Subject: Shelf-scanning robot for our supermarkets

Hello,

We run supermarkets and want a self-driving robot that photographs the shelves, so that staff no longer walk the aisles looking for gaps and wrong price labels. We would take 100 a year, spread over many stores with no technician on site.

It must photograph everything from 150 mm to 1.8 m above the floor from 0.8 m away, at 0.25 m/s or more, also with the store lights dimmed. Between aisles it should travel at 0.6 m/s. It needs seven hours on a charge, on a 25.6 V system drawing 130 W on average.

Displays leave gaps of 650 mm, and it must pass them and turn round in them. Our vans take 1.75 m standing, and the ramp crew accept 65 kg. Floors follow the access rules: thresholds to 13 mm bevelled 1:2, square steps to 6.4 mm, ramps to 1:12.

Customers will be around it. It must stop for people and for floor edges, and staff must be able to stop it by hand. It should not go over when pushed at 1.4 m height with a fifth of its own weight. Staff must be able to roll a dead one away. Expect dust, spilt drinks and up to 30 °C.

Our docks have two flat contacts, one above the other, 15 mm apart, measured between centres, with their middle 64 mm above the floor. They give 28 V at 10 A.

Our travelling fitters must be able to change the battery or a drive without disturbing the cameras' alignment.

We assume you have what any builder of service robots has: an assembly shop, and suppliers for castings, machining, welding, sheet metal, mouldings, rubber, printing, extrusions, springs and circuit boards.

Regards,
Store Operations

**Design reasoning**

**A tall thing in a 650 mm gap**

The gap and the push decide the base between them. A rectangular base of 450 × 650 mm would stand well fore and aft, but its diagonal is 790 mm, so it could not turn in the gap. I take a round base with both driven wheels on its middle line, so it turns within its own circle. The drum is 550 mm across and the bumper makes it 564, which leaves 43 mm each side.

The push is harder. A fifth of the weight at 1.4 m needs support 0.2 × 1,400 = 280 mm from the centre of mass, whatever the robot weighs. My bumper ends at 282 mm, and the castors must stand well inside it. I can't meet this in any direction, so I keep weight low and add catches.

I budget 50 kg. Adding up the pieces gives nearer 54 kg before cables, so I work the loads with 530 N. The bottom plate is 6 mm steel, partly as ballast. I expect the centre of mass about 336 mm up and 16 mm ahead of the axle.

**Keeping the wheels down and the cameras still**

Two castors stand on the centre line, front and rear. If castors and drive wheels were all rigid, a front castor on a 13 mm threshold would lift the axle by 13 × 202/380 = 7 mm and the wheels would spin in the air. Sprung castors would cure that, but then the cameras would nod. So the castors are rigid, on folded steel bridges, and the drives are sprung.

Both drives hang under one 10 mm aluminium swing arm, pivoted 115 mm ahead of the axle. Two separate arms would let the body roll, because castors on the centre line give no sideways hold. The wheels can rise 15.6 mm and drop 9. Two springs of 9.3 N/mm, compressed 16 mm, push with 298 N at 60 mm from the pivot, which is 298 × 60/115 = 155 N at the wheels. With the weight of arm and drives I expect 235 N.

Four nylon rollers near the plate's edge hang 4 mm above the floor and catch a lean to the side or to a corner.

A 1:12 ramp takes 530/12 = 44 N, and accelerating at 0.5 m/s² takes 27 N more. That is 71 N, or a friction of 0.30 on the driven wheels, and 71 × 0.075/2 = 2.7 N m a wheel. The bevelled threshold is the worst case, at an estimated 7.1 N m. A 100 W motor gives 0.32 N m, and through 30:1 at 85% that is 8 N m. Held to 90 rpm, a 150 mm wheel runs at 0.7 m/s. The driver allows 12 N m for a moment. The gearbox is rated at 15, but the jaw coupling only at 12, so it has no margin at the peak: a stronger one must go in, or the driver's limit come down, before release.

Each wheel runs on its own 15 mm alloy steel shaft in two 6202 bearings, so the gearbox carries no wheel load. The hub is dished back over the housing's nose. That puts the tread's middle 1.5 mm from the outer bearing's middle, and the shaft hardly bends under weight. The housing is milled from aluminium, with bearing seat and gearbox pilot bored in one set-up so that they line up. The tread is TPU moulded over the turned hub and keyed by a low rib.

**Seeing the whole shelf**

One camera on a lift would need several passes along each bay. I use fixed cameras. A 69 degree lens covers 550 mm above and below its axis at 0.8 m. Cameras at 557 and 1,393 mm, the upper one tilted up 10 degrees, would cover the band but overlap by only 80 mm, and would see the middle shelves 28 degrees off square. A third at 975 mm cures both. Two LED bars between them light the shelf.

The top camera height lets the mast be fixed, with no fold or joint to upset the alignment. It is two slotted 30 mm aluminium posts, 140 mm apart, with four cross members. The holes for these are made in one set-up, because they set the camera heights. Four steel gussets stiffen the foot against a sideways push. The cap slopes 27 degrees so that spills run off it.

**Not hitting people or falling off edges**

A safety laser scanner looks about 220 degrees round the front through a slot 165 mm up. Three floor sensors look down at 45 degrees and meet the floor 503 mm from the middle; for the centre one that is 325 mm ahead of the front castor's contact. I estimate a stop from 0.7 m/s at 200 mm. Scanner, bumper and three stop buttons act through a two-channel controller that takes the torque off and drops the brakes. With buttons only on the deck and the mast's front, someone behind would have to reach round, so the third is on the mast's back. It sits at 860 mm, where a push of 51 N starts to lean the robot; at the front one's 1,060 mm, 42 N would. It reverses only at 0.05 m/s, onto the dock. A key-locked knob on the deck opens both brakes by cable, with or without power, and springs back when let go.

**Power and air**

A 25.6 V, 40 Ah lithium iron phosphate pack holds 1,024 Wh. Keeping a tenth back, that is 7.1 hours at 130 W. Computers, sensors, cameras, fan and lights take about 107 W of this. Two plated copper strips at the rear match the dock's height and spacing, and an ideal diode keeps them dead away from it.

A fan 1,170 mm up, above most floor dust, draws air in through a washable mat. At 40 m³/h, those 107 W warm the air by about 8 K. It leaves under the drum. Foam strips at the mast, deck and drum seams are meant to keep spills out.

**Making a hundred a year**

Drum, mast covers and cap are vacuum formed in 3 mm flame-retardant ABS. The drum and mast are split fore and aft, so each half comes straight off its tool. They draw off the robot too, the front mast cover with a lift over the deck's stop button. Formed sheet scatters and plastic grows, so the drum's M4 screws sit in 6.5 mm holes under flanged heads. The camera pods are alike and number 300 a year, so they are moulded, with 1 degree of draft. Small odd shapes such as sensor holders and slot liners are powder-printed nylon. Most brackets and the trays are laser cut and folded, and chassis posts come from hexagon bar.

**Getting in again**

I build the chassis upward from the bottom plate, and the mast aside. The drives slide in once the mast is on. Then come the mast's covers, the battery, and the drum last. Each drum half and the front mast shell gather their leads in one box with one keyed plug and a spiral lead, so a cover can stand beside the robot before it is unplugged. The rear mast shell carries only a stop button, and a loop in its lead lets the shell stand 300 mm off while the wires are undone. Two looms run up the mast through grommets, and the drives' cables have loops for the arm's travel. With the front drum half and strap off, the battery slides out forward. With both halves off and the plate on blocks, a drive is freed of three plugs, the release wire and four screws from below, and slides out along its axle. The mast stays bolted down for both.

**Check against the email**

- Gap and turning: met for size, 564 mm; steering through with 43 mm each side is to be tested, and again with the wider drum that the push needs, which leaves less. Height: met, 1,547 mm of the 1,750 allowed. Mass: met on the estimate, about 54 kg plus cables, against 65 kg.
- Shelf band: met by geometry. The lowest camera sees down to 557 − 550 = 7 mm, and the top one, tilted up, beyond 1,393 + 550 = 1,943 mm. Scanning at 0.3 m/s and reading labels in dimmed light are to be tested; the top and bottom shelves get much less light than the middle, so the exposure they need at that speed must be calculated first.
- Travel: met, 0.7 m/s where 0.6 is asked. Seven hours at 130 W: met on paper by a new pack only, with 922 Wh for the 910 needed. Ageing soon takes that 1%, so a larger pack must be fitted before release.
- Ramps: met on torque, 2.7 N m a wheel of the rated 8; grip on a wet one is to be tested. Thresholds and steps: to be tested. The front rollers stand 20 mm ahead of the castor's contact and meet a threshold first. What it takes to lift them over has to be worked out before the test, and so does grip: a 1:2 bevel asks a friction of 0.5 of the driven wheels.
- Push: missed. The target is 106 N. Straight ahead, 530 × 162/1,400 gives 61 N, and about 55 N once it leans; I estimate 63 to 83 N sideways and diagonally, and 76 N rearward. It starts to lean earlier, at an estimated 32 to 53 N. The weight must move back over the axle, the drum widen and more, smaller rollers stand further out, until they hold the robot more than 280 mm from the centre of mass all round. Half the gap is 325 mm, which leaves at most 45 mm for lean, rollers, bumper and steering, so that layout has to be worked out first, also for the foot of a ramp.
- Stopping for people and edges: to be tested. Stopping by hand: met, with buttons on the deck and on the mast's front and back.
- Battery and drive changes: met, as neither loosens the mast or a camera. Dock contacts: missed. Height and spacing fit, but the strips lie 7 mm inside the bumper's edge and are sunk 1 mm in their block, so a flat dock would meet the bumper first. They must stand out past both, on springs that still let the bumper switch against a leg. How far, and with what stroke, has to be worked out: a stop from the creep takes 6 mm, and whatever stands out past the bumper comes off the 43 mm left for turning. Docking is then to be tested.
- Rolling away: to be tested; one hand must hold the knob up all the while. The push that turns the 30:1 gearboxes backwards is still to be calculated, since 32 N at 1.4 m can start a lean. Spills, dust and 30 °C: to be tested.
- Volume: the processes suit 100 a year; not costed.

**Too easily toppled for a shop full of people**

The changes to base, charging block, battery, and coupling or driver limit are not yet in the model that follows. All hold up its release: the first for people's safety, the second because the robot may not charge without it, the third because an aged pack falls short of seven hours, and the last because the coupling has no margin.

design.py (build123d, millimetres) builds the pieces and their assembly, and ends with product, the parts list, where each made piece names the folder of its shop programs. Its other words: bodies: what moves as one, the first standing still; joins: how the copies of a body hold; joints: a tree, each at 0 in the pose drawn; stops: copies that meet at the end of a range; couples: gears, screws, belts and cables; rolls: how it runs on the floor; springs: their two ends; cables: drawn only; order: each copy with the way it comes from, and how far; show: about six seconds of the product at work; along: threaded on before the wire is fixed; yearly: how many are made in a year; spec: the ratings, loads, sizes and flows of such a product; drives: what moves each axis; unit: two parts of one bought reducer or screw; tolerances: datums, sizes and fits that matter, by piece. Part 1 of 5:

FILE: design.py
"""Shelf-scanning robot: a round differential-drive base with a fixed camera mast. It drives toward +y and scans toward -x."""

import math
from functools import cache

from build123d import *


# Drum
DRUM_R, DRUM_LOW, DRUM_TOP = 275, 23, 407
SHOULDER_Z, SHOULDER_R = 295, 134
COVER_R, COVER_T = 211, 3
BUMPER_R, BUMPER_LOW, BUMPER_TOP = 282, 21, 41  # 8 clear of a 13 mm threshold; the nose dips 9 at the foot of a 1:12 ramp
PANEL_W, PANEL_H, PANEL_Z, PANEL_SAG, PANEL_RISE = 186, 72, 346, 8, 4
KEY_SWITCH_AT, SONAR_AT = (47, 347), (0, 327)  # x and z on the control panel
CHARGE_W, CHARGE_H, CHARGE_Z, CHARGE_PROUD = 90, 38, 64, 1
WALL, SEAM = 3, 0.3  # wall of the covers, and half the gap between two of them
PANEL_OPENING, PANEL_OPENING_R, PANEL_SCREW_GRID, PANEL_BOSS, PANEL_SEAT, FRAME_T = (168, 60), 10, (144, 40), 11, 5, 2.5
PANEL_RIM, PANEL_PLAY, PANEL_PINCH, PANEL_LAND = (1.5, 2.5), 0.3, 0.8, 1.5  # the rim that locates the panel, the gap under its bosses, and the land inside its gasket
STRIP_L, STRIP_W, STRIP_T, STRIP_LEG, STRIP_PITCH, STRIP_SUNK, STRIP_HOLE = 60, 9, 1.5, 25, 15, 1, 19  # charging contacts
CHARGE_SCREWS, CHARGE_FOOT_T, INSERT_D, INSERT_L, STRIP_LUG_RISE = [(-50, -244), (50, -244)], 4, 4, 6, 30
SCAN_Z, SCAN_SLOT_H, SCAN_SLOT_Y = 165, 30, 105  # the scanner's slot in the front of the drum
LINER_T, LINER_LIP, LINER_GAP, LINER_BACK = 2, 10, 2.5, ((43, 184), (251, 103))  # the liner that closes it, and the line of its back wall
LOOKOUT_ANGLES, LOOKOUT_Z, LOOKOUT_DIP, LOOKOUT_HOLE, LOOKOUT_L = (35, 90, 145), 230, 45, 20, 26  # the floor sensors' beams meet the floor at R 503
DRUM_SEAM, SEAM_STRIP, SEAM_STRIP_ZS, GUTTER_W, SEAM_SEAL_W = 1, (28, 3.8), (66, 404.5), 6, 9  # half the gap between the drum's halves, and the strip that laps it
SKIRT_ANGLES, SKIRT_SCREW_Z, SKIRT_FOOT_R = (-22, -64, -116, -158, 22, 64, 116, 158), 33, 247  # rear half first
SKIRT_LEGS, SKIRT_T, SHOULDER_T = (13, 35), 5, 4  # the drum's brackets are thick enough for an M4 thread
SHOULDER_ANGLES, SHOULDER_SCREW_Z, SHOULDER_FOOT_R = (-17, -90, -163, 17, 90, 163), 398, 191
BRACKET_W, COVER_HOLE, DRUM_HOLE = 18, 5, 6.5  # the covers' wide screw holes take up the forming's scatter and let the plastic grow
MAST_SEAL, DECK_SEAL_W, SEAL_SQUEEZE = (6, 10), 9, 1.8  # foam strips that keep spills out
FOAM_T, FOAM_BED = 3, 2  # the foam at the panel and the seams lies in a bed that leaves it squeezed by a third

# Mast
MAST_HALF, MAST_BACK, MAST_BACK_R, MAST_CORNER_R = 144, -195, 240, 18
EAVE_Z, ROOF_SLOPE, ROOF_EDGE_R, CREST_R, EAVE_R, CAP_SEAM_Z = 1425, 27, 31, 33, 7, 1400
EYE_Y, EYE_D = -60, 20  # the dark window in the roof
POD_D, POD_H, POD_DOME_R, CAMERA_Z, LEVEL_PITCH = 116, 18, 24, 557, 418
SHELL_SCREW_Z, LAMP_Y, LAMP_Z = 502, -4, 875
MAST_FRONT, MAST_BEVEL, MAST_SEAM_Y, FLANK_SCREW_FROM_SEAM = 85, 32, -46, 60
MAST_DRAFT, CAP_DRAFT = 3, 3  # the flanks and the cap lean in from their seams
CAP_LIP, CAP_TAB_LAP, CAP_SIDE_SCREW_Y, EYE_HOLE, EYE_BOSS, EYE_SCREW_PITCH = 20, 20, 30, 20.5, 20, 28
POD_NECK_D, POD_BORE, POD_SCREW_R, POD_WINDOW_D, POD_NOTCH_D, PANE_T, PANE_LAP, GLUE_LINE = 73, 56, 32.5, 84, 77, 2, 6, 0.1
POD_WALL, POD_DRAFT, POD_BOSS, POD_GATE, POD_GATE_SINK = 2.5, 1, 10, (0, -POD_SCREW_R), 0.7
LIGHT_Y, LIGHT_SLOT, DEPTH_Y, DEPTH_SLOT, WINDOW_R, LAMP_HOLE = -95, (44, 240), 0, (34, 104), 8, 16.25  # windows in the scanning side
FORWARD_Z, FORWARD_TILT, FORWARD_ARM, FORWARD_KNEE_Z, FORWARD_SCREWS = 1280, 25, 34, 1266, (-18, -42)  # forward depth camera
LENS_D, LENS_GLASS_D, LENS_HOLE, LENS_SEAL_D, LENS_GRIP = 28, 22, 52, 58, 1  # the lens, its hole in the rail and the foam ring that closes it
HOOD_T, HOOD_PLAY, HOOD_LAP, HOOD_LEDGE, HOOD_GASKET_T, HOOD_GAP = 2, 0.2, 2.5, 1.5, 5, 3.4  # the depth cameras' hoods and gaskets
MAST_STOP_X, MAST_STOP_Z, SPEAKER_Z, FAN_Z = -72, 1060, 1040, 1170  # front of the mast
BACK_STOP_Z, BACK_STOP_BOW = 860, 0.45  # the stop button on the mast's back, and how far the curved wall holds off its nut; the button's gasket takes up the curve outside
FAN_S, FAN_T, FAN_PITCH, FAN_BORE, FAN_HUB = 120, 25, 105, 116, 42
GUARD_T, MAT_T, FILTER_WALL, FILTER_SLOT, FILTER_SLOT_PITCH = 4, 5, 2, 7, 9  # the fan's filter unit
GRILLE_HOLE, GRILLE_RINGS = 4, ((8, 6), (16, 12))  # radius and count of the speaker's holes

# Chassis
PLATE_R, PLATE_Z, PLATE_T = 260, 30, 6
DECK_R, DECK_Z, DECK_T = 203, 403, 5
TRAY_Z, TRAY_HALF, TRAY_BACK, TRAY_FRONT, TRAY_RIM = 178, 228, -205, 30, 12
SHEET, HEAVY_SHEET, TAPPED_SHEET = 2, 3, 4
POSTS, POST_AF, POST_STUD = [(s * x, y) for x, y in ((168, 74), (168, -88), (90, -170)) for s in (-1, 1)], 19, 16
POST_FACE_D, STUD_RELIEF_D, STUD_RELIEF_L = 18, 6.2, 3
WHEEL_NOTCH, HOUSING_NOTCH, MOTOR_WINDOW = (186, 148), (123, 100), (48, 32)  # the notches' inner x and their width
CASTOR_WELL_R, CASTOR_GATE = 66, 110
ROLLERS, ROLLER_D, ROLLER_W, ROLLER_HUB, ROLLER_GAP = [(s * x, y) for x, y in ((136, 198), (156, -180)) for s in (-1, 1)], 50, 18, 20, 4  # anti-tip rollers, clear of the floor by the gap
ROLLER_AXLE_D, ROLLER_AXLE_L, ROLLER_SCREW_PITCH, ROLLER_NOTCH = 8, 48, 36, (21, 58)
REAR_SENSOR_X, REAR_SENSOR_Y, SENSOR_PITCH, SENSOR_H, SENSOR_EAR, SENSOR_BORE = 115, -197, 30, 16, 3, 13
BATTERY, BATTERY_Y, BATTERY_TRAY_Z, BATTERY_RIM, BATTERY_PLAY = (260, 170, 130), 113, 200, 32, 2  # the pack is sold at +-2
BATTERY_POSTS, STUD_L = [(s * x, y) for x, y in ((100, 55), (80, 151)) for s in (-1, 1)], 16
TERMINAL_X, TERMINAL_Z, TERMINAL_H, FUSE_H, BATTERY_PLUG = 95, 75, 4, 10, (0, -68)
TERMINAL_THREAD, INSULATOR_T = 12, 2
LUGS = {3: (0.8, 3.2, 6.6, 5.5, 16, 4.9), 6: (1, 6.4, 12, 13, 26.5, 6.7), 8: (1, 8.4, 15, 13.7, 27.2, 6.7)}  # thickness, hole, ring, sleeve from, to and across
STRAP_W, STRAP_STUD_Z, STRAP_SLOT, PAD_T, PAD_SQUEEZE = 35, 20, 14, 10, 3.5
DECK_STOP_AT, ISOLATOR_AT, RESET_AT, RELEASE_AT = (50, 150), (-50, 150), (0, 150), (156, 98)
DEVICE_HOLE, DEVICE_KEY, DEVICE_KEY_R, KEY_SWITCH_FLATS = 22.3, 3.2, 11.35, 17  # IEC 60947-5-1 panel holes with their key notch
DEVICES = {"Stop button": (22, 1.5, 13, 29.5, 11, 18), "Isolator": (22, 1.5, 13, 40, 8, 18), "Key switch": (19, 1, 24, 22, 2.5, 14),  # thread, pitch, barrel, head, its height, moving part
           "Reset button": (12, 0.75, 18, 14, 1.5, 9), "Brake release": (19, 1, 60, 22, 2.5, 10), "Rear sonar": (12, 1, 30, 14, 1.5, 0), "Status lamp": (16, 1, 16, 22, 10, 0)}
DEVICE_POCKET, DEVICE_DEPTH, STOP_TRAVEL, RESET_TRAVEL, RELEASE_TRAVEL = 6, 47, 5, 1.5, 16
RELEASE_KNOB, RELEASE_FLATS, RELEASE_CHAMBER, RELEASE_COLLAR = (24, 12, 26), 9, (14, -58, -22), (13.6, -58, -55)  # round steps: diameter, from, to
LOCK_BARREL, LOCK_SPINDLE, LOCK_BOLT, LOCK_REACH = (14, 14, 26), (5, -19, 14), 3, 7.5
STOP_BLOCK, ISOLATOR_BLOCK, STOP_WELL, ISOLATOR_WELL, RESET_WELL, RELEASE_WELL = (20, 38), (46, 46), 50, 50, 22, 27
COVER_SCREWS = [(x, y) for x in (-112, 112) for y in (-122, 30)]

# Drives: the stations are distances along the axle from the robot's middle
WHEEL_D, WHEEL_W, TRACK, RIM_D, RIM_BORE, RIM_RIB = 150, 40, 420, 138, 128, (10, 1)
HUB_BOSS_D, HUB_BORE, HUB_SEAT_D, HUB_WEB, HUB_L, TREAD_CROWN = 32, 15, 14.98, 6, 21, 1
BEARING_BORE, BEARING_D, BEARING_W, SEAT_D = 15, 35, 11, 15.01  # 6202 to ISO 15, on a k6 seat
SPACER_D, SPACER_BORE, SPACER_L, COLLAR_L, WASHER_D, WASHER_T = 20, 15.1, 12, 3, 26, 3
CIRCLIP_GROOVE_D, CIRCLIP_GROOVE_W, CIRCLIP_T, END_PLAY = 37, 1.6, 1.5, 0.3  # DIN 472 35 x 1.5
WHEEL_KEY, WHEEL_KEY_FLOOR, HUB_KEYWAY = (5, 16), 4.5, 9.8  # DIN 6885 A; the keyways' floors are measured from the axis
COUPLING_KEY, COUPLING_KEY_FLOOR, COUPLING_KEYWAY = (4, 10), 3.5, 7.8  # DIN 6885 A
COUPLING_D, COUPLING_BORE, COUPLING_HUB, COUPLING_GAP, STUB_D = 25, 12, 11, 12, 11.98
GEARBOX_AT, INNER_BEARING_AT = 137, 180
HOUSING_L, HOUSING_FOOT_W, HOUSING_TOP, AXLE_H, NOSE_D, NOSE_L = 48, 94, 32, 37, 46, 34
HOUSING_SCREW_GRID, HOUSING_EAR, PILOT_D, PILOT_L, GEARBOX_PCD = (80, 30), 25, 30, 3, 70
DOWEL_GROOVE_W, DOWEL_GROOVE_DEPTH, DOWEL_PROUD, GROOVE_MOUTH = 6.1, 5.5, 5, 10  # the housing's foot slides onto two dowels that stand in line
GEARBOX_D, GEARBOX_L, GEARBOX_FLANGE, GEARBOX_FLANGE_T, RATIO = 56, 50, 62, 6, 30
MOTOR_D, MOTOR_L, MOTOR_SHAFT_D, BRAKE_D, BRAKE_L, ENCODER_D, ENCODER_L = 60, 42, 6, 46, 25, 36, 14
DRIVE_PLUGS = {"motor": (58, MOTOR_D), "brake": (34, BRAKE_D), "encoder": (11, ENCODER_D)}  # station, and the case that it stands on
LEVER_AT, LEVER_L, LEVER_PIN = 24, 70, 4  # the brakes' hand release

# Castors, both bolted rigidly, the front one first
CASTOR_YS, CASTOR_H, CASTOR_D, CASTOR_W, CASTOR_TRAIL, CASTOR_PLATE, CASTOR_PITCH, CASTOR_T = (202, -178), 100, 75, 25, 24, 60, 48, 2
BRIDGE_HALF, BRIDGE_W, BRIDGE_SCREW_GRID, BRIDGE_NOTCH = 69, 76, (168, 56), (16, 38)
SCANNER_Y, SCANNER_W, SCANNER_PLANE, SCANNER_SCREW_Z, SCANNER_SCREWS = 205, 102, 50, 133, (-22, 22)
SCANNER_L, SCANNER_BODY_H, SCANNER_CAP_D = 100, 36, 86
SCANNER_PLUGS = [(-18, -56, -6), (18, -56, -6)]

# The swing arm trails from two pivots and carries both drives; its springs and weight press them on the floor with 235 N
PIVOT_XS, PIVOT_Y, PIVOT_Z, PIVOT_D, PIVOT_PLAY, PIVOT_HEAD = (-120, 120), 115, 56, 10, 0.04, (15, 3)
PIN_GROOVE_D, PIN_GROOVE_W = 9.6, 1.1  # DIN 471 10 x 1
ARM_T, ARM_BEAM_W, ARM_NOSE, ARM_POST_SLOT, ARM_SLOT_Y = 10, 94, (142, 128), (42, 30), 52
BLOCK_SIZE, BLOCK_NOSE, BLOCK_SCREWS = (40, 25), 11, [(-11, 0), (11, 0)]
BUSH_D, BUSH_L, BUSH_FLANGE = 12, 10, (18, 1)
FORK_HALF, FORK_L, FORK_H, FORK_SCREWS = 25.5, 62, 33, [(0, -22), (0, 22)]
SEAT_Y, SEAT_Z, SEAT_HALF, SEAT_W, SEAT_SCREW_GRID = 55, 52, 48, 40, (126, 20)
GUIDES, GUIDE_FOOT_D, GUIDE_FOOT_L, GUIDE_D = [(-26, SEAT_Y), (26, SEAT_Y)], 18, 10.5, 10
SPRING_D, SPRING_WIRE, SPRING_COILS, SPRING_FREE, SPRING_FITTED = 20, 2.5, 8, 56, 40  # 9.3 N/mm each: 190 to 315 N on the two wheels, with the arm's weight
YOKE_W, YOKE_T, BUFFER_D, BUFFER_H, BUFFER_STUD = 30, 6, 25, 30, 6
ARM_RANGE = [-7.9, 4.5]  # the wheels rise 15.6, for a 13 mm threshold, and drop 9; a castor on that threshold takes 7 of the drop, the foot of a 1:12 ramp 8

# Electronics. A unit: length, width, height, plugs in a row, rows
UNITS = {"Navigation computer": (112, 100, 56, 8, 1), "Motor driver": (112, 62, 34, 5, 2), "Safety controller": (112, 62, 50, 9, 2),
         "Image computer": (128, 130, 46, 10, 1), "Network unit": (128, 70, 32, 5, 1)}
TRAY_UNITS = {"Navigation computer": (-86, -100), "Motor driver": (146, -13), "Safety controller": (-146, -13)}
MAST_UNITS = {"Image computer": 730, "Network unit": 610}
UNIT_EAR, UNIT_EAR_T, PLUG_H, IMU_AT = 12, 3, 10, (0, -4)
BOARD_SIZE, BOARD_AT, BOARD_T, BOARD_HOLE_GRID, BOARD_STANDOFF = (160, 100), (70, -100), 1.6, (75, 90), 10
BOARD_PLUGS = {"battery": (-60, 32), "charge": (-45, -16), "drives": (-22, 4), "navigation": (14, 2), "image": (14, -12), "safety": (34, -9), "fan": (34, 2),
               "lamp": (34, -20), "network": (50, -4), "control": (53, -41), "lower light": (68, 4), "upper light": (68, -8)}
PLUG_PEG_D, PLUG_PEGS = 3, [(-6.2, -3), (6.2, -3)]  # the charging plug's locating pegs
LIGHT_BAR, LIGHT_HOLE_PITCH, LIGHT_STANDOFF, LIGHT_PLUG = (280, 44), 115, 25, (-134, 0)
TRAY_GROMMETS, LOOMS, GROMMET_HOLE, SMALL_GROMMET_HOLE = [(-45, -26), (45, -26), (0, -174)], [(108, -80), (108, -30)], 35, 16
JUNCTION, JUNCTION_GRIP, JUNCTION_SCREW_PITCH, JUNCTION_PORT_PITCH, GLAND_H, JUNCTION_PAD_T = (24, 56, 18), 3, 36, 12, 2, 8  # the boxes in which the leads of a cover meet
JUNCTION_ANGLE, JUNCTION_Z, MAST_JUNCTION_X, MAST_JUNCTION_Z = 165, 210, 60, 760
SOCKET_D, SOCKET_H, SOCKET_THREAD, COVER_PLUG_D, COVER_PLUG_L = 12, 10, 8, 15, 40  # M12 x 1 to IEC 61076-2-101

# Mast frame
FRAME_Y, POST_PITCH, MAST_POST_L = -55, 140, 970
PROFILE, SLOT_W, SLOT_LIP, SLOT_ROOM, SLOT_DEPTH = 30, 8.2, 2.1, 16.5, 9  # 30 x 30 profile, slot 8
FOOT_SIZE, FOOT_T, FOOT_SCREW_GRID, FOOT_DOWELS, AIR_HOLE = (168, 226), 8, (140, 200), [(-65, 0), (65, 20)], 76
GUSSET_W, GUSSET_H, GUSSET_LINE, GUSSET_FOOT_HOLES, GUSSET_POST_HOLES = 66, 92, 18, (28, 54), (32, 78)
CROSS_HOLE, CROSS_COUNTERBORE = 8.4, 14
TAB_DROP, TAB_L, SHELF_SCREW_YS = 14, 24, (-42, -22, -94)
RAIL_X, RAIL_Y, RAIL_W, RAIL_LOW, RAIL_TOP, RAIL_SCREW_YS, RAIL_CABLE_DROP = -105, -48, 152, 490, 1440, (-82, -10), (160, 85)
CAMERA_S, CAMERA_PIVOT_X, CAMERA_SCREW_PITCH, CAMERA_TILTS, CAMERA_SWING = 29, -88, 20, (0, 0, 10), 15
CAMERA_PLUG_X, C_MOUNT = 42, 25.4  # C mount, 1 inch x 32
DEPTH_CAMERA, DEPTH_SCREW_PITCH, DEPTH_PLUG = (25, 90, 25), 45, (0, -55, 18)
ANTENNAS, ANTENNA_STUD = [(-55, 15), (55, 15)], 10

# Fasteners: coarse pitch, tap drill and ISO 273 clearance hole by thread; thread and drill depth of blind holes
PITCH = {3: 0.5, 4: 0.7, 5: 0.8, 6: 1, 8: 1.25}
TAP_DRILL = {3: 2.5, 4: 3.3, 5: 4.2, 6: 5, 8: 6.8}
CLEAR = {3: 3.4, 4: 4.5, 5: 5.5, 6: 6.6, 8: 9}
BLIND = {5: (12, 15), 6: (16, 19), 8: (20, 24)}
HEADS = {"ISO4762": {3: (5.5, 3, 2.5), 4: (7, 4, 3), 5: (8.5, 5, 4), 6: (10, 6, 5), 8: (13, 8, 6)},  # diameter, height, key
         "ISO7380": {4: (7.6, 2.2, 2.5), 6: (10.5, 3.3, 4)}, "ISO10642": {4: (8.96, 2.48, 2.5), 6: (13.44, 3.72, 4), 8: (17.92, 4.96, 5)}}
COUNTERSINK, HEAD_FLANGE = {4: 9, 6: 13.5, 8: 18}, (9.4, 0.8)  # the flange of an ISO 7380-2 M4
CLINCH = {3: (4.2, 6.3, 1.5), 4: (5.4, 7.9, 2), 5: (6.4, 8.7, 2)}  # hole, body, height
LOCK_NUTS = {4: (7, 3.2, 5), 6: (10, 5.2, 7), 8: (13, 6.8, 9.2)}  # across flats, hexagon, whole height
DOWEL_D, DOWEL_L, DOWEL_PRESS, DOWEL_SLIP, DOWEL_DRILL = 6, 12, 5.97, 6.2, 5.8  # slip hole: the pin and twice the holes' position tolerance
DOWEL_POSITION, TOE_POSITION = 0.09, 0.15
TAPPING_PILOT, BOARD_HOLE, BOARD_CORNER_R, LEAD_IN, EDGE_BREAK = 2.3, 3.2, 3, 0.5, 0.3

# Sizes that follow
PLATE_TOP, DECK_TOP, TRAY_TOP = PLATE_Z + PLATE_T, DECK_Z + DECK_T, TRAY_Z + SHEET
COVER_TOP, FOOT_TOP = DECK_TOP + COVER_T, DECK_TOP + FOOT_T
MAST_LOW = COVER_TOP + 1
LOWER_POST_L, UPPER_POST_L = TRAY_Z - PLATE_TOP, DECK_Z - TRAY_TOP
AXLE_Z = WHEEL_D / 2
OUTER_BEARING_AT = INNER_BEARING_AT + BEARING_W + SPACER_L
CIRCLIP_AT = OUTER_BEARING_AT + BEARING_W + END_PLAY
SEAT_DEPTH = GEARBOX_AT + HOUSING_L + NOSE_L - INNER_BEARING_AT
GROOVE_END, GROOVE_MOUTH_AT = (HOUSING_SCREW_GRID[1] + DOWEL_GROOVE_W) / 2, -HOUSING_L / 2 - GROOVE_MOUTH / 4
HUB_AT = OUTER_BEARING_AT + BEARING_W + SPACER_L
RIM_AT = (TRACK - WHEEL_W) / 2
HUB_FLOOR = HUB_AT - RIM_AT
SHAFT_AT = INNER_BEARING_AT - COLLAR_L - COUPLING_HUB
SEAT_L = 2 * BEARING_W + SPACER_L
SHAFT_L = HUB_AT + HUB_L - 1 - SHAFT_AT
WHEEL_KEY_AT = HUB_AT + (HUB_L - 1) / 2
MOTOR_AT = GEARBOX_AT - GEARBOX_L
BRAKE_AT = MOTOR_AT - MOTOR_L
ENCODER_AT = BRAKE_AT - BRAKE_L
CASTOR_TOP = CASTOR_H + HEAVY_SHEET
ARM_Z = AXLE_Z + AXLE_H
ARM_TOP, BLOCK_TOP = ARM_Z + ARM_T, ARM_Z - PIVOT_Z
SPRING_Z = SEAT_Z + TAPPED_SHEET
GUIDE_L = SPRING_Z + SPRING_FITTED - PLATE_TOP
PIN_GROOVE_AT = 2 * FORK_HALF + 0.8
PIN_L = 2 * FORK_HALF + 5
BATTERY_POST_L, BATTERY_Z = BATTERY_TRAY_Z - PLATE_TOP, BATTERY_TRAY_Z + SHEET
BATTERY_TOP = BATTERY_Z + BATTERY[2]
BATTERY_TRAY_HALF = [size / 2 + BATTERY_PLAY + SHEET for size in BATTERY[:2]]
STRAP_H = SHEET + BATTERY[2] + PAD_T - PAD_SQUEEZE - STRAP_STUD_Z
LEVER_SWING = math.degrees(RELEASE_TRAVEL / 2 / LEVER_L)
BOARD_Z = TRAY_Z + BOARD_STANDOFF
MAST_POST_YS = (FRAME_Y - POST_PITCH / 2, FRAME_Y + POST_PITCH / 2)
CROSS_L = POST_PITCH - PROFILE
CAMERA_ZS = [CAMERA_Z + k * LEVEL_PITCH for k in range(3)]
TAB_ZS = [SHELL_SCREW_Z + k * LEVEL_PITCH for k in range(3)]
SHELF_ZS = [z + TAB_DROP for z in TAB_ZS]
CROSS_TOPS = sorted([*SHELF_ZS, SHELF_ZS[1] + LEVEL_PITCH / 2])
POD_NECK_L = RAIL_X + MAST_HALF + 0.5
CHARGE_OPENING = (CHARGE_W + 2, CHARGE_H + 2)
ROLLER_Z = ROLLER_GAP + ROLLER_D / 2
ROLLER_FLAT = PLATE_Z - ROLLER_Z
BAY_ZS = [z + LEVEL_PITCH / 2 for z in CAMERA_ZS[:2]]

UP, DOWN = (Align.CENTER, Align.CENTER, Align.MIN), (Align.CENTER, Align.CENTER, Align.MAX)
X, Y, Z = Vector(1, 0, 0), Vector(0, 1, 0), Vector(0, 0, 1)
FLIP = Rot(180, 0, 0)


def sin(angle):
    return math.sin(math.radians(angle))


def cos(angle):
    return math.cos(math.radians(angle))


def tan(angle):
    return math.tan(math.radians(angle))


def grid(across, along, x=0, y=0):
    """The four corners of a hole pattern."""
    return [(x + i * across / 2, y + j * along / 2) for i in (-1, 1) for j in (-1, 1)]


def ring(radius, count, first=0):
    return [(radius * cos(first + 360 * k / count), radius * sin(first + 360 * k / count)) for k in range(count)]


def facing(at, normal, x_dir=None):
    """A place whose z is the normal; its x is level unless it is given."""
    return Plane(at, x_dir=x_dir or Z.cross(Vector(normal)), z_dir=normal).location


def lift(z):
    return Pos(0, 0, z)


def on_shoulder(x, z, inset=0):
    """The place on the back of the drum's shoulder, looking outward."""
    rise = (z - SHOULDER_Z) / (SHOULDER_R - inset)
    run = math.sqrt(1 - rise**2)
    r = DRUM_R - SHOULDER_R + (SHOULDER_R - inset) * run
    y = -math.sqrt(r**2 - x**2)
    return facing((x, y, z), (run * x / r, run * y / r, rise))


def mast_half_width(y):
    return MAST_HALF - abs(y - MAST_SEAM_Y) * tan(MAST_DRAFT)


def on_flank(y, z, side=-1):
    """The place on a flank of the mast, looking outward."""
    return facing((side * mast_half_width(y), y, z), (side * cos(MAST_DRAFT), math.copysign(sin(MAST_DRAFT), y - MAST_SEAM_Y), 0))


def on_front(z):
    return facing((0, MAST_FRONT, z), Y)


def on_back(z):
    return facing((0, MAST_BACK, z), -Y)


def roof_z(y):
    return EAVE_Z + (y - MAST_BACK) * tan(ROOF_SLOPE)


# Places that several pieces share; z points out of the face
DRIVES = [Rot(0, 0, turn) * facing((0, 0, AXLE_Z), X) for turn in (180, 0)]
HOUSING_SCREWS = [p for s in (-1, 1) for p in grid(*HOUSING_SCREW_GRID[::-1], s * (GEARBOX_AT + HOUSING_L / 2))]
HOUSING_DOWELS = [(x, 0) for x, y in HOUSING_SCREWS if y > 0]
ROLLER_HOLES = [(s * ROLLER_SCREW_PITCH / 2, 0) for s in (-1, 1)]
ROLLER_SCREWS = [(x + dx, y) for x, y in ROLLERS for dx, _ in ROLLER_HOLES]
CASTORS = [(0, y) for y in CASTOR_YS]
BRIDGE_SCREWS = [p for at in CASTORS for p in grid(*BRIDGE_SCREW_GRID, *at)]
ARM_BLOCK_SCREWS, PLATE_FORK_SCREWS = ([(at + x, PIVOT_Y + y) for at in PIVOT_XS for x, y in screws] for screws in (BLOCK_SCREWS, FORK_SCREWS))
SEAT_SCREWS = grid(*SEAT_SCREW_GRID, 0, SEAT_Y)
ARM_SCREWS = ARM_BLOCK_SCREWS + SEAT_SCREWS
STRAP_STUDS = [facing((s * (BATTERY_TRAY_HALF[0] - SHEET), 0, STRAP_STUD_Z), X * s) for s in (-1, 1)]
TERMINALS = [facing((s * TERMINAL_X, BATTERY[1] / 2 + TERMINAL_H, TERMINAL_Z), Y, Z) for s in (-1, 1)]
REAR_SENSORS = [Pos(s * REAR_SENSOR_X, REAR_SENSOR_Y) * Rot(0, 0, 90) for s in (-1, 1)]
LOOKOUTS = [Rot(0, 0, a) * facing((DRUM_R, 0, LOOKOUT_Z), X) for a in LOOKOUT_ANGLES]
LOOKOUT_SEAT = Pos(DRUM_R - WALL / 2, 0, LOOKOUT_Z) * Rot(0, LOOKOUT_DIP - 90, 0) * lift(LOOKOUT_L)
CROSS_SCREWS = [facing((0, PROFILE / 2, z - PROFILE / 2 - FOOT_TOP), Y) for z in CROSS_TOPS]
CROSS_ENDS = [turn * lift(CROSS_L / 2) for turn in (Location(), FLIP)]
SENSOR_EARS = [Pos(0, s * SENSOR_PITCH / 2) for s in (-1, 1)]
SKIRT_SCREWS = [Rot(0, 0, a) * facing((DRUM_R, 0, SKIRT_SCREW_Z), X) for a in SKIRT_ANGLES]
SHOULDER_SEAT = Rot(0, 0, 90) * on_shoulder(0, SHOULDER_SCREW_Z)
SHOULDER_SCREWS = [Rot(0, 0, a) * SHOULDER_SEAT for a in SHOULDER_ANGLES]
SKIRT_FACE_R = DRUM_R - WALL - 0.2
SKIRT_TAB, SKIRT_FOOT = Pos(0, PLATE_TOP + SKIRT_T - SKIRT_SCREW_Z) * FLIP, facing((0, 0, SKIRT_FACE_R - SKIRT_FOOT_R), -Y)
SHOULDER_TAB = Pos(-SHOULDER_FOOT_R, 0, -DECK_Z) * SHOULDER_SEAT * lift(-WALL - 0.5)
PLATE_THREADS = {3: [tuple((at * ear).position)[:2] for at in REAR_SENSORS for ear in SENSOR_EARS],
                 5: [*BRIDGE_SCREWS, *CHARGE_SCREWS, *((SKIRT_FOOT_R * cos(a), SKIRT_FOOT_R * sin(a)) for a in SKIRT_ANGLES)]}
DECK_SINKS = {6: POSTS, 4: [(SHOULDER_FOOT_R * cos(a), SHOULDER_FOOT_R * sin(a)) for a in SHOULDER_ANGLES]}
DECK_DOWELS = [(x, FRAME_Y + y) for x, y in FOOT_DOWELS]
FOOT_SINKS = [(0, y - FRAME_Y) for y in MAST_POST_YS]
FOOT_THREADS = {5: [(s * (PROFILE / 2 + x), y) for _, y in FOOT_SINKS for s in (-1, 1) for x in GUSSET_FOOT_HOLES]}
GEARBOX_HOLES = ring(GEARBOX_PCD / 2, 4, 45)
DRUM_SCREWS = {side: [at for at in SKIRT_SCREWS + SHOULDER_SCREWS if at.position.Y * side > 0] for side in (-1, 1)}
PANEL_BOSSES = [facing(on_shoulder(x, z).position + Y * PANEL_BOSS, Y) for x, z in grid(*PANEL_SCREW_GRID, 0, PANEL_Z)]
KEY_SEAT, SONAR_SEAT = (on_shoulder(*at, -PANEL_RISE - 0.3) for at in (KEY_SWITCH_AT, SONAR_AT))
CHARGE_FACE = Pos(0, -DRUM_R - CHARGE_PROUD, CHARGE_Z)
STRIPS = [Pos(0, STRIP_SUNK, s * STRIP_PITCH / 2) for s in (1, -1)]
STRIP_SCREWS = [facing((s * STRIP_L / 2, STRIP_HOLE, 0), X * s) for s in (-1, 1)]
CAP_SCREW_Z = CAP_SEAM_Z - CAP_LIP / 2
CAP_SCREWS = [on_back(CAP_SCREW_Z), on_front(CAP_SCREW_Z), *(on_flank(CAP_SIDE_SCREW_Y, CAP_SCREW_Z, s) for s in (-1, 1))]
FLANK_SCREW_YS = {side: MAST_SEAM_Y + side * FLANK_SCREW_FROM_SEAM for side in (-1, 1)}
SHELL_SCREWS = {side: [*middle, *(on_flank(FLANK_SCREW_YS[side], z, s) for s in (-1, 1) for z in TAB_ZS)]
                for side, middle in ((-1, map(on_back, TAB_ZS[:2])), (1, map(on_front, TAB_ZS)))}
CAP_TAB_BONDS = (0.25, 0.15, 0.15, 0.15)  # the glue is thicker behind the curved back
SHELL_HOLES = {-1: SHELL_SCREWS[-1] + CAP_SCREWS[:1], 1: SHELL_SCREWS[1] + CAP_SCREWS[1:]}
LIGHT_WINDOWS = [on_flank(LIGHT_Y, z) for z in BAY_ZS]
DEPTH_WINDOWS = [*(on_flank(DEPTH_Y, z) for z in BAY_ZS), on_front(FORWARD_Z) * Rot(0, 0, 90)]
GRILLE = [on_front(SPEAKER_Z) * Pos(p) for radius, count in GRILLE_RINGS for p in ring(radius, count)]
LAMP_SEAT = on_flank(LAMP_Y, LAMP_Z)
FAN_SEAT, FAN_HOLES = on_front(FAN_Z), grid(FAN_PITCH, FAN_PITCH)
EYE = facing((0, EYE_Y, roof_z(EYE_Y)), (0, -sin(ROOF_SLOPE), cos(ROOF_SLOPE)))
EYE_BOSSES = [Pos(s * EYE_SCREW_PITCH / 2, 0) for s in (-1, 1)]
BOARD_HOLES = [(i * BOARD_HOLE_GRID[0], j * BOARD_HOLE_GRID[1] / 2) for i in (-1, 0, 1) for j in (-1, 1)]
LIGHT_HOLES = [(i * LIGHT_HOLE_PITCH, 0) for i in (-1, 0, 1)]
POD_SEATS = [facing((RAIL_X, MAST_SEAM_Y, z), -X) for z in CAMERA_ZS]
LIGHT_SEATS = [facing((RAIL_X + SHEET, LIGHT_Y, z), -X, Z) for z in BAY_ZS]
DEPTH_SEATS = [facing((RAIL_X, DEPTH_Y, z), -X) for z in BAY_ZS]
DEPTH_HOLES = [Pos(0, s * DEPTH_SCREW_PITCH / 2) for s in (-1, 1)]
RAIL_SCREWS = [facing((RAIL_X, y, z), -X) for z in TAB_ZS for y in RAIL_SCREW_YS]
RAIL_GROMMETS = [facing((RAIL_X, y, z - drop), -X) for y, drop in zip((LIGHT_Y, DEPTH_Y), RAIL_CABLE_DROP) for z in BAY_ZS]
SHELF_TABS = [facing((0, MAST_BACK + WALL + 0.2, -TAB_DROP), -Y), facing((0, MAST_FRONT - WALL, -TAB_DROP), Y), *(facing((RAIL_X + SHEET, y, -TAB_DROP), -X) for y in RAIL_SCREW_YS)]
FLANK_TABS = [on_flank(y, -TAB_DROP, 1) * lift(-WALL - 0.1) for y in FLANK_SCREW_YS.values()]
FLANK_EAR = RAIL_SCREWS[0].inverse() * on_flank(FLANK_SCREW_YS[-1], TAB_ZS[0]) * lift(-WALL - 0.1)
FORWARD_KNEE = Pos(0, MAST_POST_YS[1] + PROFILE / 2, FORWARD_KNEE_Z)
FORWARD_SEAT = Rot(-FORWARD_TILT, 0, 0) * facing((0, SHEET, FORWARD_ARM), Y, -Z)
DEPTH_CAMERAS = [*DEPTH_SEATS, FORWARD_KNEE * FORWARD_SEAT]
HOOD_FACES = [at * lift(-WALL - GLUE_LINE - PANE_T - HOOD_GAP) for at in DEPTH_WINDOWS]
SCANNER_HOLES = [facing((s * SCANNER_W / 2, CASTOR_YS[0] + y - SCANNER_Y, SCANNER_SCREW_Z - SCAN_Z), X * s) for s in (-1, 1) for y in SCANNER_SCREWS]
CAMERA_HOLES = [facing((x, -CAMERA_S / 2, 0), -Y) for x in (0, CAMERA_SCREW_PITCH)]
LENS_SEAT = facing((-10, 0, 0), -X)
DEVICE_LUG = Pos(0, DEVICE_KEY_R)
MAST_STOP_SEAT = on_front(MAST_STOP_Z) * Pos(MAST_STOP_X, 0)
BACK_STOP_SEAT = on_back(BACK_STOP_Z)
GUSSET_FOOT_SCREWS = [Pos(x, 0, HEAVY_SHEET) for x in GUSSET_FOOT_HOLES]
GUSSET_POST_SCREWS = [facing((HEAVY_SHEET, 0, z), X, Z) for z in GUSSET_POST_HOLES]
# Junction boxes: on the rear drum, the front drum and the front mast shell, each on a pad, and on the mast's front post
JUNCTION_PADS = [*(Rot(0, 0, s * JUNCTION_ANGLE) * facing((DRUM_R - WALL - SEAM, 0, JUNCTION_Z), -X) for s in (-1, 1)),
                 facing((MAST_JUNCTION_X, MAST_FRONT - WALL - GLUE_LINE, MAST_JUNCTION_Z), -Y)]
POST_JUNCTION = facing((0, MAST_POST_YS[1] + PROFILE / 2, MAST_JUNCTION_Z), Y)
JUNCTION_HOLES = [(0, s * JUNCTION_SCREW_PITCH / 2) for s in (-1, 1)]
JUNCTION_SOCKET = facing((0, JUNCTION[1] / 2 + SOCKET_H, JUNCTION[2] / 2), Y)
JUNCTION_PORTS = {**{(s, k): facing((s * JUNCTION[0] / 2, (1 - k) * JUNCTION_PORT_PITCH, JUNCTION[2] / 2), X * s) for s in (-1, 1) for k in range(3)},
                  "foot": facing((0, -JUNCTION[1] / 2, JUNCTION[2] / 2), -Y)}


def unit_holes(name):
    length, width = UNITS[name][:2]
    return grid(length + UNIT_EAR, width - 24)


def unit_plugs(name):
    length, _, _, across, rows = UNITS[name]
    return [((i - (across - 1) / 2) * (length - 8) / across, (j - (rows - 1) / 2) * 28) for j in range(rows) for i in range(across)]


# ---- Features that many pieces share

def tapped_hole(d):
    """A blind tapped hole below z = 0, with the tap drill's run-on."""
    thread, drilled = BLIND[d]
    with BuildPart() as hole:
        Cylinder(d / 2, thread, align=DOWN)
        Cylinder(TAP_DRILL[d] / 2, drilled, align=DOWN)
    return hole.part


def bent_section(points, t):
    """The section of a bent sheet: one skin runs through the points, the metal lies to their left, and each inside radius is t."""
    skin = [Vector(p) for p in points]
    normals = [Z.cross(b - a).normalized() for a, b in zip(skin, skin[1:])]
    pairs = list(zip(normals[:1] + normals, normals + normals[-1:]))
    other = [p + (m + n) * (t / (1 + m.dot(n))) for p, (m, n) in zip(skin, pairs)]
    with BuildSketch() as section:
        Polygon(*skin, *other[::-1], align=None)
        for p, q, (m, n) in list(zip(skin, other, pairs))[1:-1]:
            outside, inside = (p, q) if m.cross(n).Z > 0 else (q, p)
            fillet(section.vertices().sort_by_distance(inside)[0], t)
            fillet(section.vertices().sort_by_distance(outside)[0], 2 * t)
    return section.sketch


def flange(corner, outward, toward, width, height, t=SHEET):
    """A square flange with its bend. The corner is the middle of the line where the two outer skins would meet."""
    with BuildPart() as leg:
        with BuildSketch(Plane(corner, x_dir=outward, z_dir=outward.cross(toward))):
            add(bent_section([(-3 * t, 0), (0, 0), (0, height)], t))
        extrude(amount=width / 2, both=True)
        fillet(leg.edges().filter_by(Axis(corner, outward)).group_by(Axis(corner, toward))[-1], 3)
    return leg.part


def rims(part, *circles):
    """The round edges about z with the given diameter and height."""
    return [e for e in part.edges().filter_by(GeomType.CIRCLE) for d, z in circles if abs(2 * e.radius - d) < 1e-3 and (e.arc_center - Z * z).length < 1e-3]


# ---- Drum

@cache
def drum_body(inset=0, low=DRUM_LOW, top=DRUM_TOP):
    """The drum as a solid, less the inset all round."""
    r, side = SHOULDER_R - inset, DRUM_R - inset
    rim = (side - r + math.sqrt(r**2 - (top - SHOULDER_Z) ** 2), top)
    with BuildPart() as drum:
        with BuildSketch(Plane.XZ):
            with BuildLine():
                Polyline(rim, (0, top), (0, low), (side, low), (side, SHOULDER_Z))
                RadiusArc((side, SHOULDER_Z), rim, -r)
            make_face()
        revolve(axis=Axis.Z)
    return drum.part


def drum_half(side):
    with BuildPart() as half:
        add(drum_body())
        add(drum_body(WALL), mode=Mode.SUBTRACT)
        split(bisect_by=Plane((0, side * DRUM_SEAM, 0), z_dir=Y * side))
        with Locations(*DRUM_SCREWS[side]):
            Hole(DRUM_HOLE / 2, 2 * WALL)
    return half.part


def make_rear_drum():
    with BuildPart() as drum:
        add(drum_half(-1))
        with BuildSketch(Plane.XZ):
            with Locations((0, PANEL_Z)):
                RectangleRounded(*PANEL_OPENING, PANEL_OPENING_R)
            with Locations((0, CHARGE_Z)):
                SlotOverall(*CHARGE_OPENING)
        extrude(amount=DRUM_R + 1, mode=Mode.SUBTRACT)
    return drum.part


def make_front_drum():
    with BuildPart() as drum:
        add(drum_half(1))
        with Locations((0, SCAN_SLOT_Y, SCAN_Z)):
            Box(2 * DRUM_R, DRUM_R, SCAN_SLOT_H, align=(Align.CENTER, Align.MIN, Align.CENTER), mode=Mode.SUBTRACT)
        with Locations(*LOOKOUTS):
            Hole(LOOKOUT_HOLE / 2, 2 * WALL)
    return drum.part


def seam_band(outer, inner, start, width):
    """A band that follows the drum's left seam: the layer between two insets of the wall, over a width in y."""
    with BuildPart() as band:
        with Locations((-DRUM_R, start)):
            Box(DRUM_R, width, DRUM_TOP, align=Align.MIN)
        add(drum_body(outer, *SEAM_STRIP_ZS), mode=Mode.INTERSECT)
        add(drum_body(inner), mode=Mode.SUBTRACT)
    return band.part


def make_seam_strip():
    """One is bonded into each half with elastic sealant, and the other half slides over its seal.
    It runs up into the deck's seal, and its gutter lets spills out under the rim."""
    width, t = SEAM_STRIP
    with BuildPart() as strip:
        add(seam_band(WALL + 2 * GLUE_LINE, WALL + t, -width / 2, width))
        add(seam_band(0, WALL + FOAM_BED, GUTTER_W / 2 - width, width), mode=Mode.SUBTRACT)
    return strip.part


def make_junction_pad():
    """It is bonded into a cover and takes the screws of a junction box."""
    with BuildPart() as pad:
        with BuildSketch():
            RectangleRounded(*JUNCTION[:2], 3)
        extrude(amount=JUNCTION_PAD_T)
        with Locations(*JUNCTION_HOLES):
            Hole(TAPPING_PILOT / 2)
    return pad.part


@cache
def make_right_slot_liner():
    """Floor, roof and back wall of half the scanner's slot, with a lip that is bonded into the drum. It shuts hands and litter out of the base."""
    r, (near, far) = DRUM_R - WALL - GLUE_LINE, map(Vector, LINER_BACK)
    back, high = Plane(near, z_dir=Z.cross(far - near)), SCAN_SLOT_H + 2 * LINER_T
    with BuildPart() as throat:
        Cylinder(DRUM_R, SCAN_SLOT_H)
        split(bisect_by=back)
    with BuildPart() as liner:
        Cylinder(r, high + 2 * LINER_LIP)
        Hole(r - LINER_T)
        Cylinder(r - LINER_T / 2, high)
        split(bisect_by=back.offset(-LINER_T))
        split(bisect_by=Plane.YZ.offset(SEAM))
        add(throat.part, mode=Mode.SUBTRACT)
        with BuildSketch():  # room for the scanner's hood and body, open to the rear
            SlotCenterToCenter(2 * SCANNER_Y, SCANNER_CAP_D, rotation=90)
        extrude(amount=high, both=True, mode=Mode.SUBTRACT)
        with BuildSketch(Plane.XY.offset(SCANNER_BODY_H - SCANNER_PLANE + LINER_GAP)):
            RectangleRounded(SCANNER_W + 2 * LINER_GAP, 2 * (SCANNER_Y + LINER_GAP) + SCANNER_L, 16)
        extrude(amount=-high, mode=Mode.SUBTRACT)
    return liner.part


def make_left_slot_liner():
    return mirror(make_right_slot_liner(), Plane.YZ)


@cache
def make_sensor_holder():
    """It is bonded behind a hole in the drum and aims a floor sensor ahead of the wheels."""
    r = DRUM_R - WALL - GLUE_LINE
    with BuildPart() as holder:
        with BuildSketch(Plane.YZ.offset(r - WALL)):
            with Locations((0, LOOKOUT_Z)):
                RectangleRounded(SENSOR_PITCH + 18, 44, 5)
        extrude(amount=2 * WALL)
        with BuildSketch(Plane(LOOKOUT_SEAT)):
            RectangleRounded(20, SENSOR_PITCH + 10, 3)
        extrude(amount=-2 * LOOKOUT_L)
        Cylinder(r, 2 * LOOKOUT_Z, align=UP, rotation=(0, 0, 180), mode=Mode.INTERSECT)
        with Locations(LOOKOUT_SEAT):
            Hole(SENSOR_BORE / 2, 2 * LOOKOUT_L)
            with Locations(*SENSOR_EARS):
                Hole(TAPPING_PILOT / 2, 9)
    return holder.part


def make_deck_cover():
    with BuildPart() as cover:
        with BuildSketch():
            Circle(COVER_R)
            with Locations((0, FRAME_Y)):
                RectangleRounded(FOOT_SIZE[0] + 4, FOOT_SIZE[1] + 4, 15, mode=Mode.SUBTRACT)
            with Locations((LOOMS[0][0] - 12, FRAME_Y)):
                RectangleRounded(72, 100, 10, mode=Mode.SUBTRACT)
            with Locations(DECK_STOP_AT, ISOLATOR_AT):
                Circle(DEVICE_HOLE / 2, mode=Mode.SUBTRACT)
                with Locations(DEVICE_LUG):
                    Circle(DEVICE_KEY / 2, mode=Mode.SUBTRACT)
            with Locations(RESET_AT):
                Circle(DEVICES["Reset button"][0] / 2 + 0.15, mode=Mode.SUBTRACT)
            with Locations(*COVER_SCREWS):
                Circle(COVER_HOLE / 2, mode=Mode.SUBTRACT)
        extrude(amount=COVER_T)
        with BuildSketch(), Locations(RELEASE_AT):  # two flats keep the lock from turning
            Circle(DEVICES["Brake release"][0] / 2 + 0.15)
            Rectangle(KEY_SWITCH_FLATS + 0.3, RELEASE_WELL, mode=Mode.INTERSECT)
        extrude(amount=COVER_T, mode=Mode.SUBTRACT)
    return cover.part


def panel_patch(outer, inner):
    """The control panel's outline, cut from the layer between two insets of the shoulder."""
    half, low, top = PANEL_W / 2, PANEL_Z - PANEL_H / 2, PANEL_Z + PANEL_H / 2
    with BuildPart() as patch:
        with BuildSketch(Plane.XZ) as outline:
            with BuildLine():
                Polyline((-half, low), (-half, top), (half, top), (half, low))
                ThreePointArc((-half, low), (0, low - PANEL_SAG), (half, low))
            make_face()
            fillet(outline.vertices(), 6)
        extrude(amount=DRUM_R + 2 * PANEL_RISE)
        add(drum_body(outer), mode=Mode.INTERSECT)
        add(drum_body(inner), mode=Mode.SUBTRACT)
    return patch.part


def panel_band(outer, inner, start, width):
    """A band round the panel's opening, from so far outside its edge, in the layer between two insets of the shoulder."""
    with BuildPart() as band:
        with BuildSketch(Plane.XZ), Locations((0, PANEL_Z)):
            for out, mode in ((start + width, Mode.ADD), (start, Mode.SUBTRACT)):
                RectangleRounded(*(size + 2 * out for size in PANEL_OPENING), PANEL_OPENING_R + out, mode=mode)
        extrude(amount=DRUM_R + PANEL_RISE)
        add(drum_body(outer), mode=Mode.INTERSECT)
        add(drum_body(inner), mode=Mode.SUBTRACT)
    return band.part


def make_control_panel():
    """Its rim stands in the drum's opening. The bosses end short of the frame, so the screws clamp the wall between panel and frame."""
    rim_t, rim_h = PANEL_RIM
    with BuildPart() as panel:
        with Locations(*[at * lift(-PANEL_PINCH) for at in PANEL_BOSSES]):
            Cylinder(4, 2 * PANEL_BOSS, align=DOWN)
        add(drum_body(-PANEL_RISE / 2), mode=Mode.INTERSECT)
        add(panel_patch(-PANEL_RISE, 0))
        add(panel_band(-PANEL_RISE / 2, rim_h, -PANEL_PLAY - rim_t, rim_t))
        with Locations(SONAR_SEAT * lift(-PANEL_SEAT)):  # room for the sonar's nut
            Cylinder(DEVICES["Rear sonar"][0], PANEL_SEAT, align=DOWN, mode=Mode.SUBTRACT)
        add(panel_band(-FOAM_BED, WALL, PANEL_LAND, FOAM_T), mode=Mode.SUBTRACT)
        with Locations(*PANEL_BOSSES):
            Hole(TAPPING_PILOT / 2, 9)
        for seat, name, across in ((KEY_SEAT, "Key switch", KEY_SWITCH_FLATS), (SONAR_SEAT, "Rear sonar", None)):
            d = DEVICES[name][0]
            with Locations(seat):
                Cylinder(d / 2 + 2.5, PANEL_SEAT, align=DOWN)
            with BuildSketch(Plane(seat)):
                Circle(d / 2 + 0.2)
                if across:
                    Rectangle(across + 0.4, 2 * d, mode=Mode.INTERSECT)
            extrude(amount=2 * PANEL_SEAT, both=True, mode=Mode.SUBTRACT)
    return panel.part


def make_panel_frame():
    with BuildPart() as frame:
        with Locations(*[at * lift(FRAME_T) for at in PANEL_BOSSES]):
            Cylinder(7, 2 * PANEL_BOSS, align=DOWN)
        add(drum_body(WALL + 1), mode=Mode.INTERSECT)
        add(panel_patch(WALL, WALL + FRAME_T))
        with BuildSketch(Plane.XZ):
            with Locations((0, PANEL_Z - 4)):
                RectangleRounded(PANEL_SCREW_GRID[0] - 18, PANEL_OPENING[1] - 4, 6)
        extrude(amount=DRUM_R, mode=Mode.SUBTRACT)
        with Locations(*PANEL_BOSSES):
            Cylinder(4.4, 2 * PANEL_BOSS, align=DOWN, mode=Mode.SUBTRACT)
            Hole(CLEAR[3] / 2, 2 * FRAME_T)
    return frame.part


def make_charging_block():
    """The origin is the middle of its oval face, which looks toward -y."""
    floor, face_y = PLATE_TOP - CHARGE_Z, CHARGE_FACE.position.Y
    screws = [(x, y - face_y, floor) for x, y in CHARGE_SCREWS]
    core = STRIP_L - 2 * STRIP_T - 0.2
    with BuildPart() as block:
        with BuildSketch(Plane.XZ):
            SlotOverall(CHARGE_W, CHARGE_H)
        extrude(amount=-12)
        fillet(block.faces().sort_by(Axis.Y)[0].edges(), 2)
        with Locations((0, 8, floor)):
            Box(core, 24, CHARGE_H / 2 - 2 - floor, align=(Align.CENTER, Align.MIN, Align.MIN))
        with BuildSketch(Plane.XY.offset(floor)):  # feet, either side of the castor's well
            with Locations(*[(0.8 * x, y - 3) for x, y, _ in screws]):
                RectangleRounded(36, 20, 4)
        extrude(amount=CHARGE_FOOT_T)
        with Locations(*screws):
            Hole(CLEAR[5] / 2, 2 * CHARGE_FOOT_T)
        with BuildSketch(*[Plane.XY.offset(at.position.Z) for at in STRIPS]):  # beds and slots for the contact strips
            Rectangle(STRIP_L + 1, 26)
            with Locations((0, STRIP_SUNK + STRIP_T)):
                RectangleRounded(core, 30, 2, align=(Align.CENTER, Align.MIN), mode=Mode.SUBTRACT)
        extrude(amount=STRIP_W / 2 + 0.4, both=True, mode=Mode.SUBTRACT)
        with Locations(*[strip * screw for strip in STRIPS for screw in STRIP_SCREWS]):
            Hole(INSERT_D / 2, STRIP_T + INSERT_L + 3)
    return block.part

@cache
def make_charging_strip():
    with BuildPart() as strip:
        with BuildSketch():
            add(bent_section([(-STRIP_L / 2, STRIP_LEG), (-STRIP_L / 2, 0), (STRIP_L / 2, 0), (STRIP_L / 2, STRIP_LEG)], STRIP_T))
        extrude(amount=STRIP_W / 2, both=True)
        with Locations(*STRIP_SCREWS):
            Hole(CLEAR[3] / 2, 2 * STRIP_T)
    return strip.part


@cache
def make_skirt_bracket():
    """A length of angle with its corner on x: the long leg lies on the bottom plate, and the short one hangs behind the drum's rim."""
    with BuildPart() as bracket:
        with BuildSketch(Plane.YZ):
            Rectangle(SKIRT_LEGS[0], SKIRT_T, align=Align.MIN)
            Rectangle(SKIRT_T, SKIRT_LEGS[1], align=Align.MIN)
        extrude(amount=BRACKET_W / 2, both=True)
        for at, d in ((SKIRT_FOOT, CLEAR[5]), (SKIRT_TAB, 4)):
            with Locations(at):
                Hole(d / 2, 2 * SKIRT_T)
    return bracket.part


@cache
def make_shoulder_bracket():
    """The origin is over its foot screw, on the deck's underside; its arm lies along the shoulder."""
    seat = Plane(SHOULDER_TAB)
    knee = seat.origin - seat.y_dir * (seat.origin.Z / seat.y_dir.Z)
    tip = seat.origin - seat.y_dir * 10
    with BuildPart() as bracket:
        with BuildSketch(Plane.XZ):
            add(bent_section([(tip.X, tip.Z), (knee.X, 0), (-10, 0)], SHOULDER_T))
        extrude(amount=BRACKET_W / 2, both=True)
        with Locations(Location(), seat.location):
            Hole(4 / 2, 2 * SHOULDER_T)
    return bracket.part


# ---- Mast covers

@cache
def mast_section(inset=0):
    """An arched back, two flanks and a flat front between bevels."""
    knee = MAST_FRONT - MAST_BEVEL
    right = [*((mast_half_width(y), y) for y in (MAST_BACK - 5, MAST_SEAM_Y, knee)), (mast_half_width(knee) - MAST_BEVEL, MAST_FRONT)]
    with BuildSketch() as section:
        Polygon(*right, *[(-x, y) for x, y in right[::-1]], align=None)
        with Locations((0, MAST_BACK + MAST_BACK_R)):
            Circle(MAST_BACK_R, mode=Mode.INTERSECT)
        fillet([v for v in section.vertices() if abs(v.Y - MAST_SEAM_Y) > 1], MAST_CORNER_R)
        if inset:
            offset(amount=-inset, kind=Kind.INTERSECTION)
    return section.sketch


def mast_body(inset=0, low=MAST_LOW, top=CAP_SEAM_Z):
    with BuildPart() as mast:
        extrude(lift(low) * mast_section(inset), amount=top - low)
    return mast.part


@cache
def under_roof(inset=0):
    back, front, half, low = MAST_BACK - 20, MAST_FRONT + 0.5 - inset, MAST_HALF + 0.5 - inset, EAVE_Z - 100
    drop = inset / cos(ROOF_SLOPE)
    with BuildPart() as room:
        with BuildSketch(Plane.YZ) as side:
            Polygon((back, low), (front, low), (front, roof_z(front) - drop), (back, roof_z(back) - drop), align=None)
            fillet(side.vertices().sort_by(Axis.Y)[-1], CREST_R - inset)
        extrude(amount=half, both=True)
        fillet([e for e in room.edges() if abs(e.center().X) > half - 1 and e.center().Z > low + 1 and e.center().Y > back + 1], ROOF_EDGE_R - inset)
    return room.part


def routed(y, heights):
    """Planes for openings in the mast's scanning flank."""
    return [Plane(facing(on_flank(y, z).position, -X)) for z in heights]


def mast_shell(side):
    with BuildPart() as shell:
        add(mast_body())
        add(mast_body(WALL), mode=Mode.SUBTRACT)
        split(bisect_by=Plane((0, MAST_SEAM_Y + side * SEAM, 0), z_dir=Y * side))
        with BuildSketch(*routed(MAST_SEAM_Y, CAMERA_ZS)):
            Circle(POD_NOTCH_D / 2)
        extrude(amount=4 * WALL, both=True, mode=Mode.SUBTRACT)
        with Locations(*SHELL_HOLES[side]):
            Hole(COVER_HOLE / 2, 2 * WALL)
    return shell.part
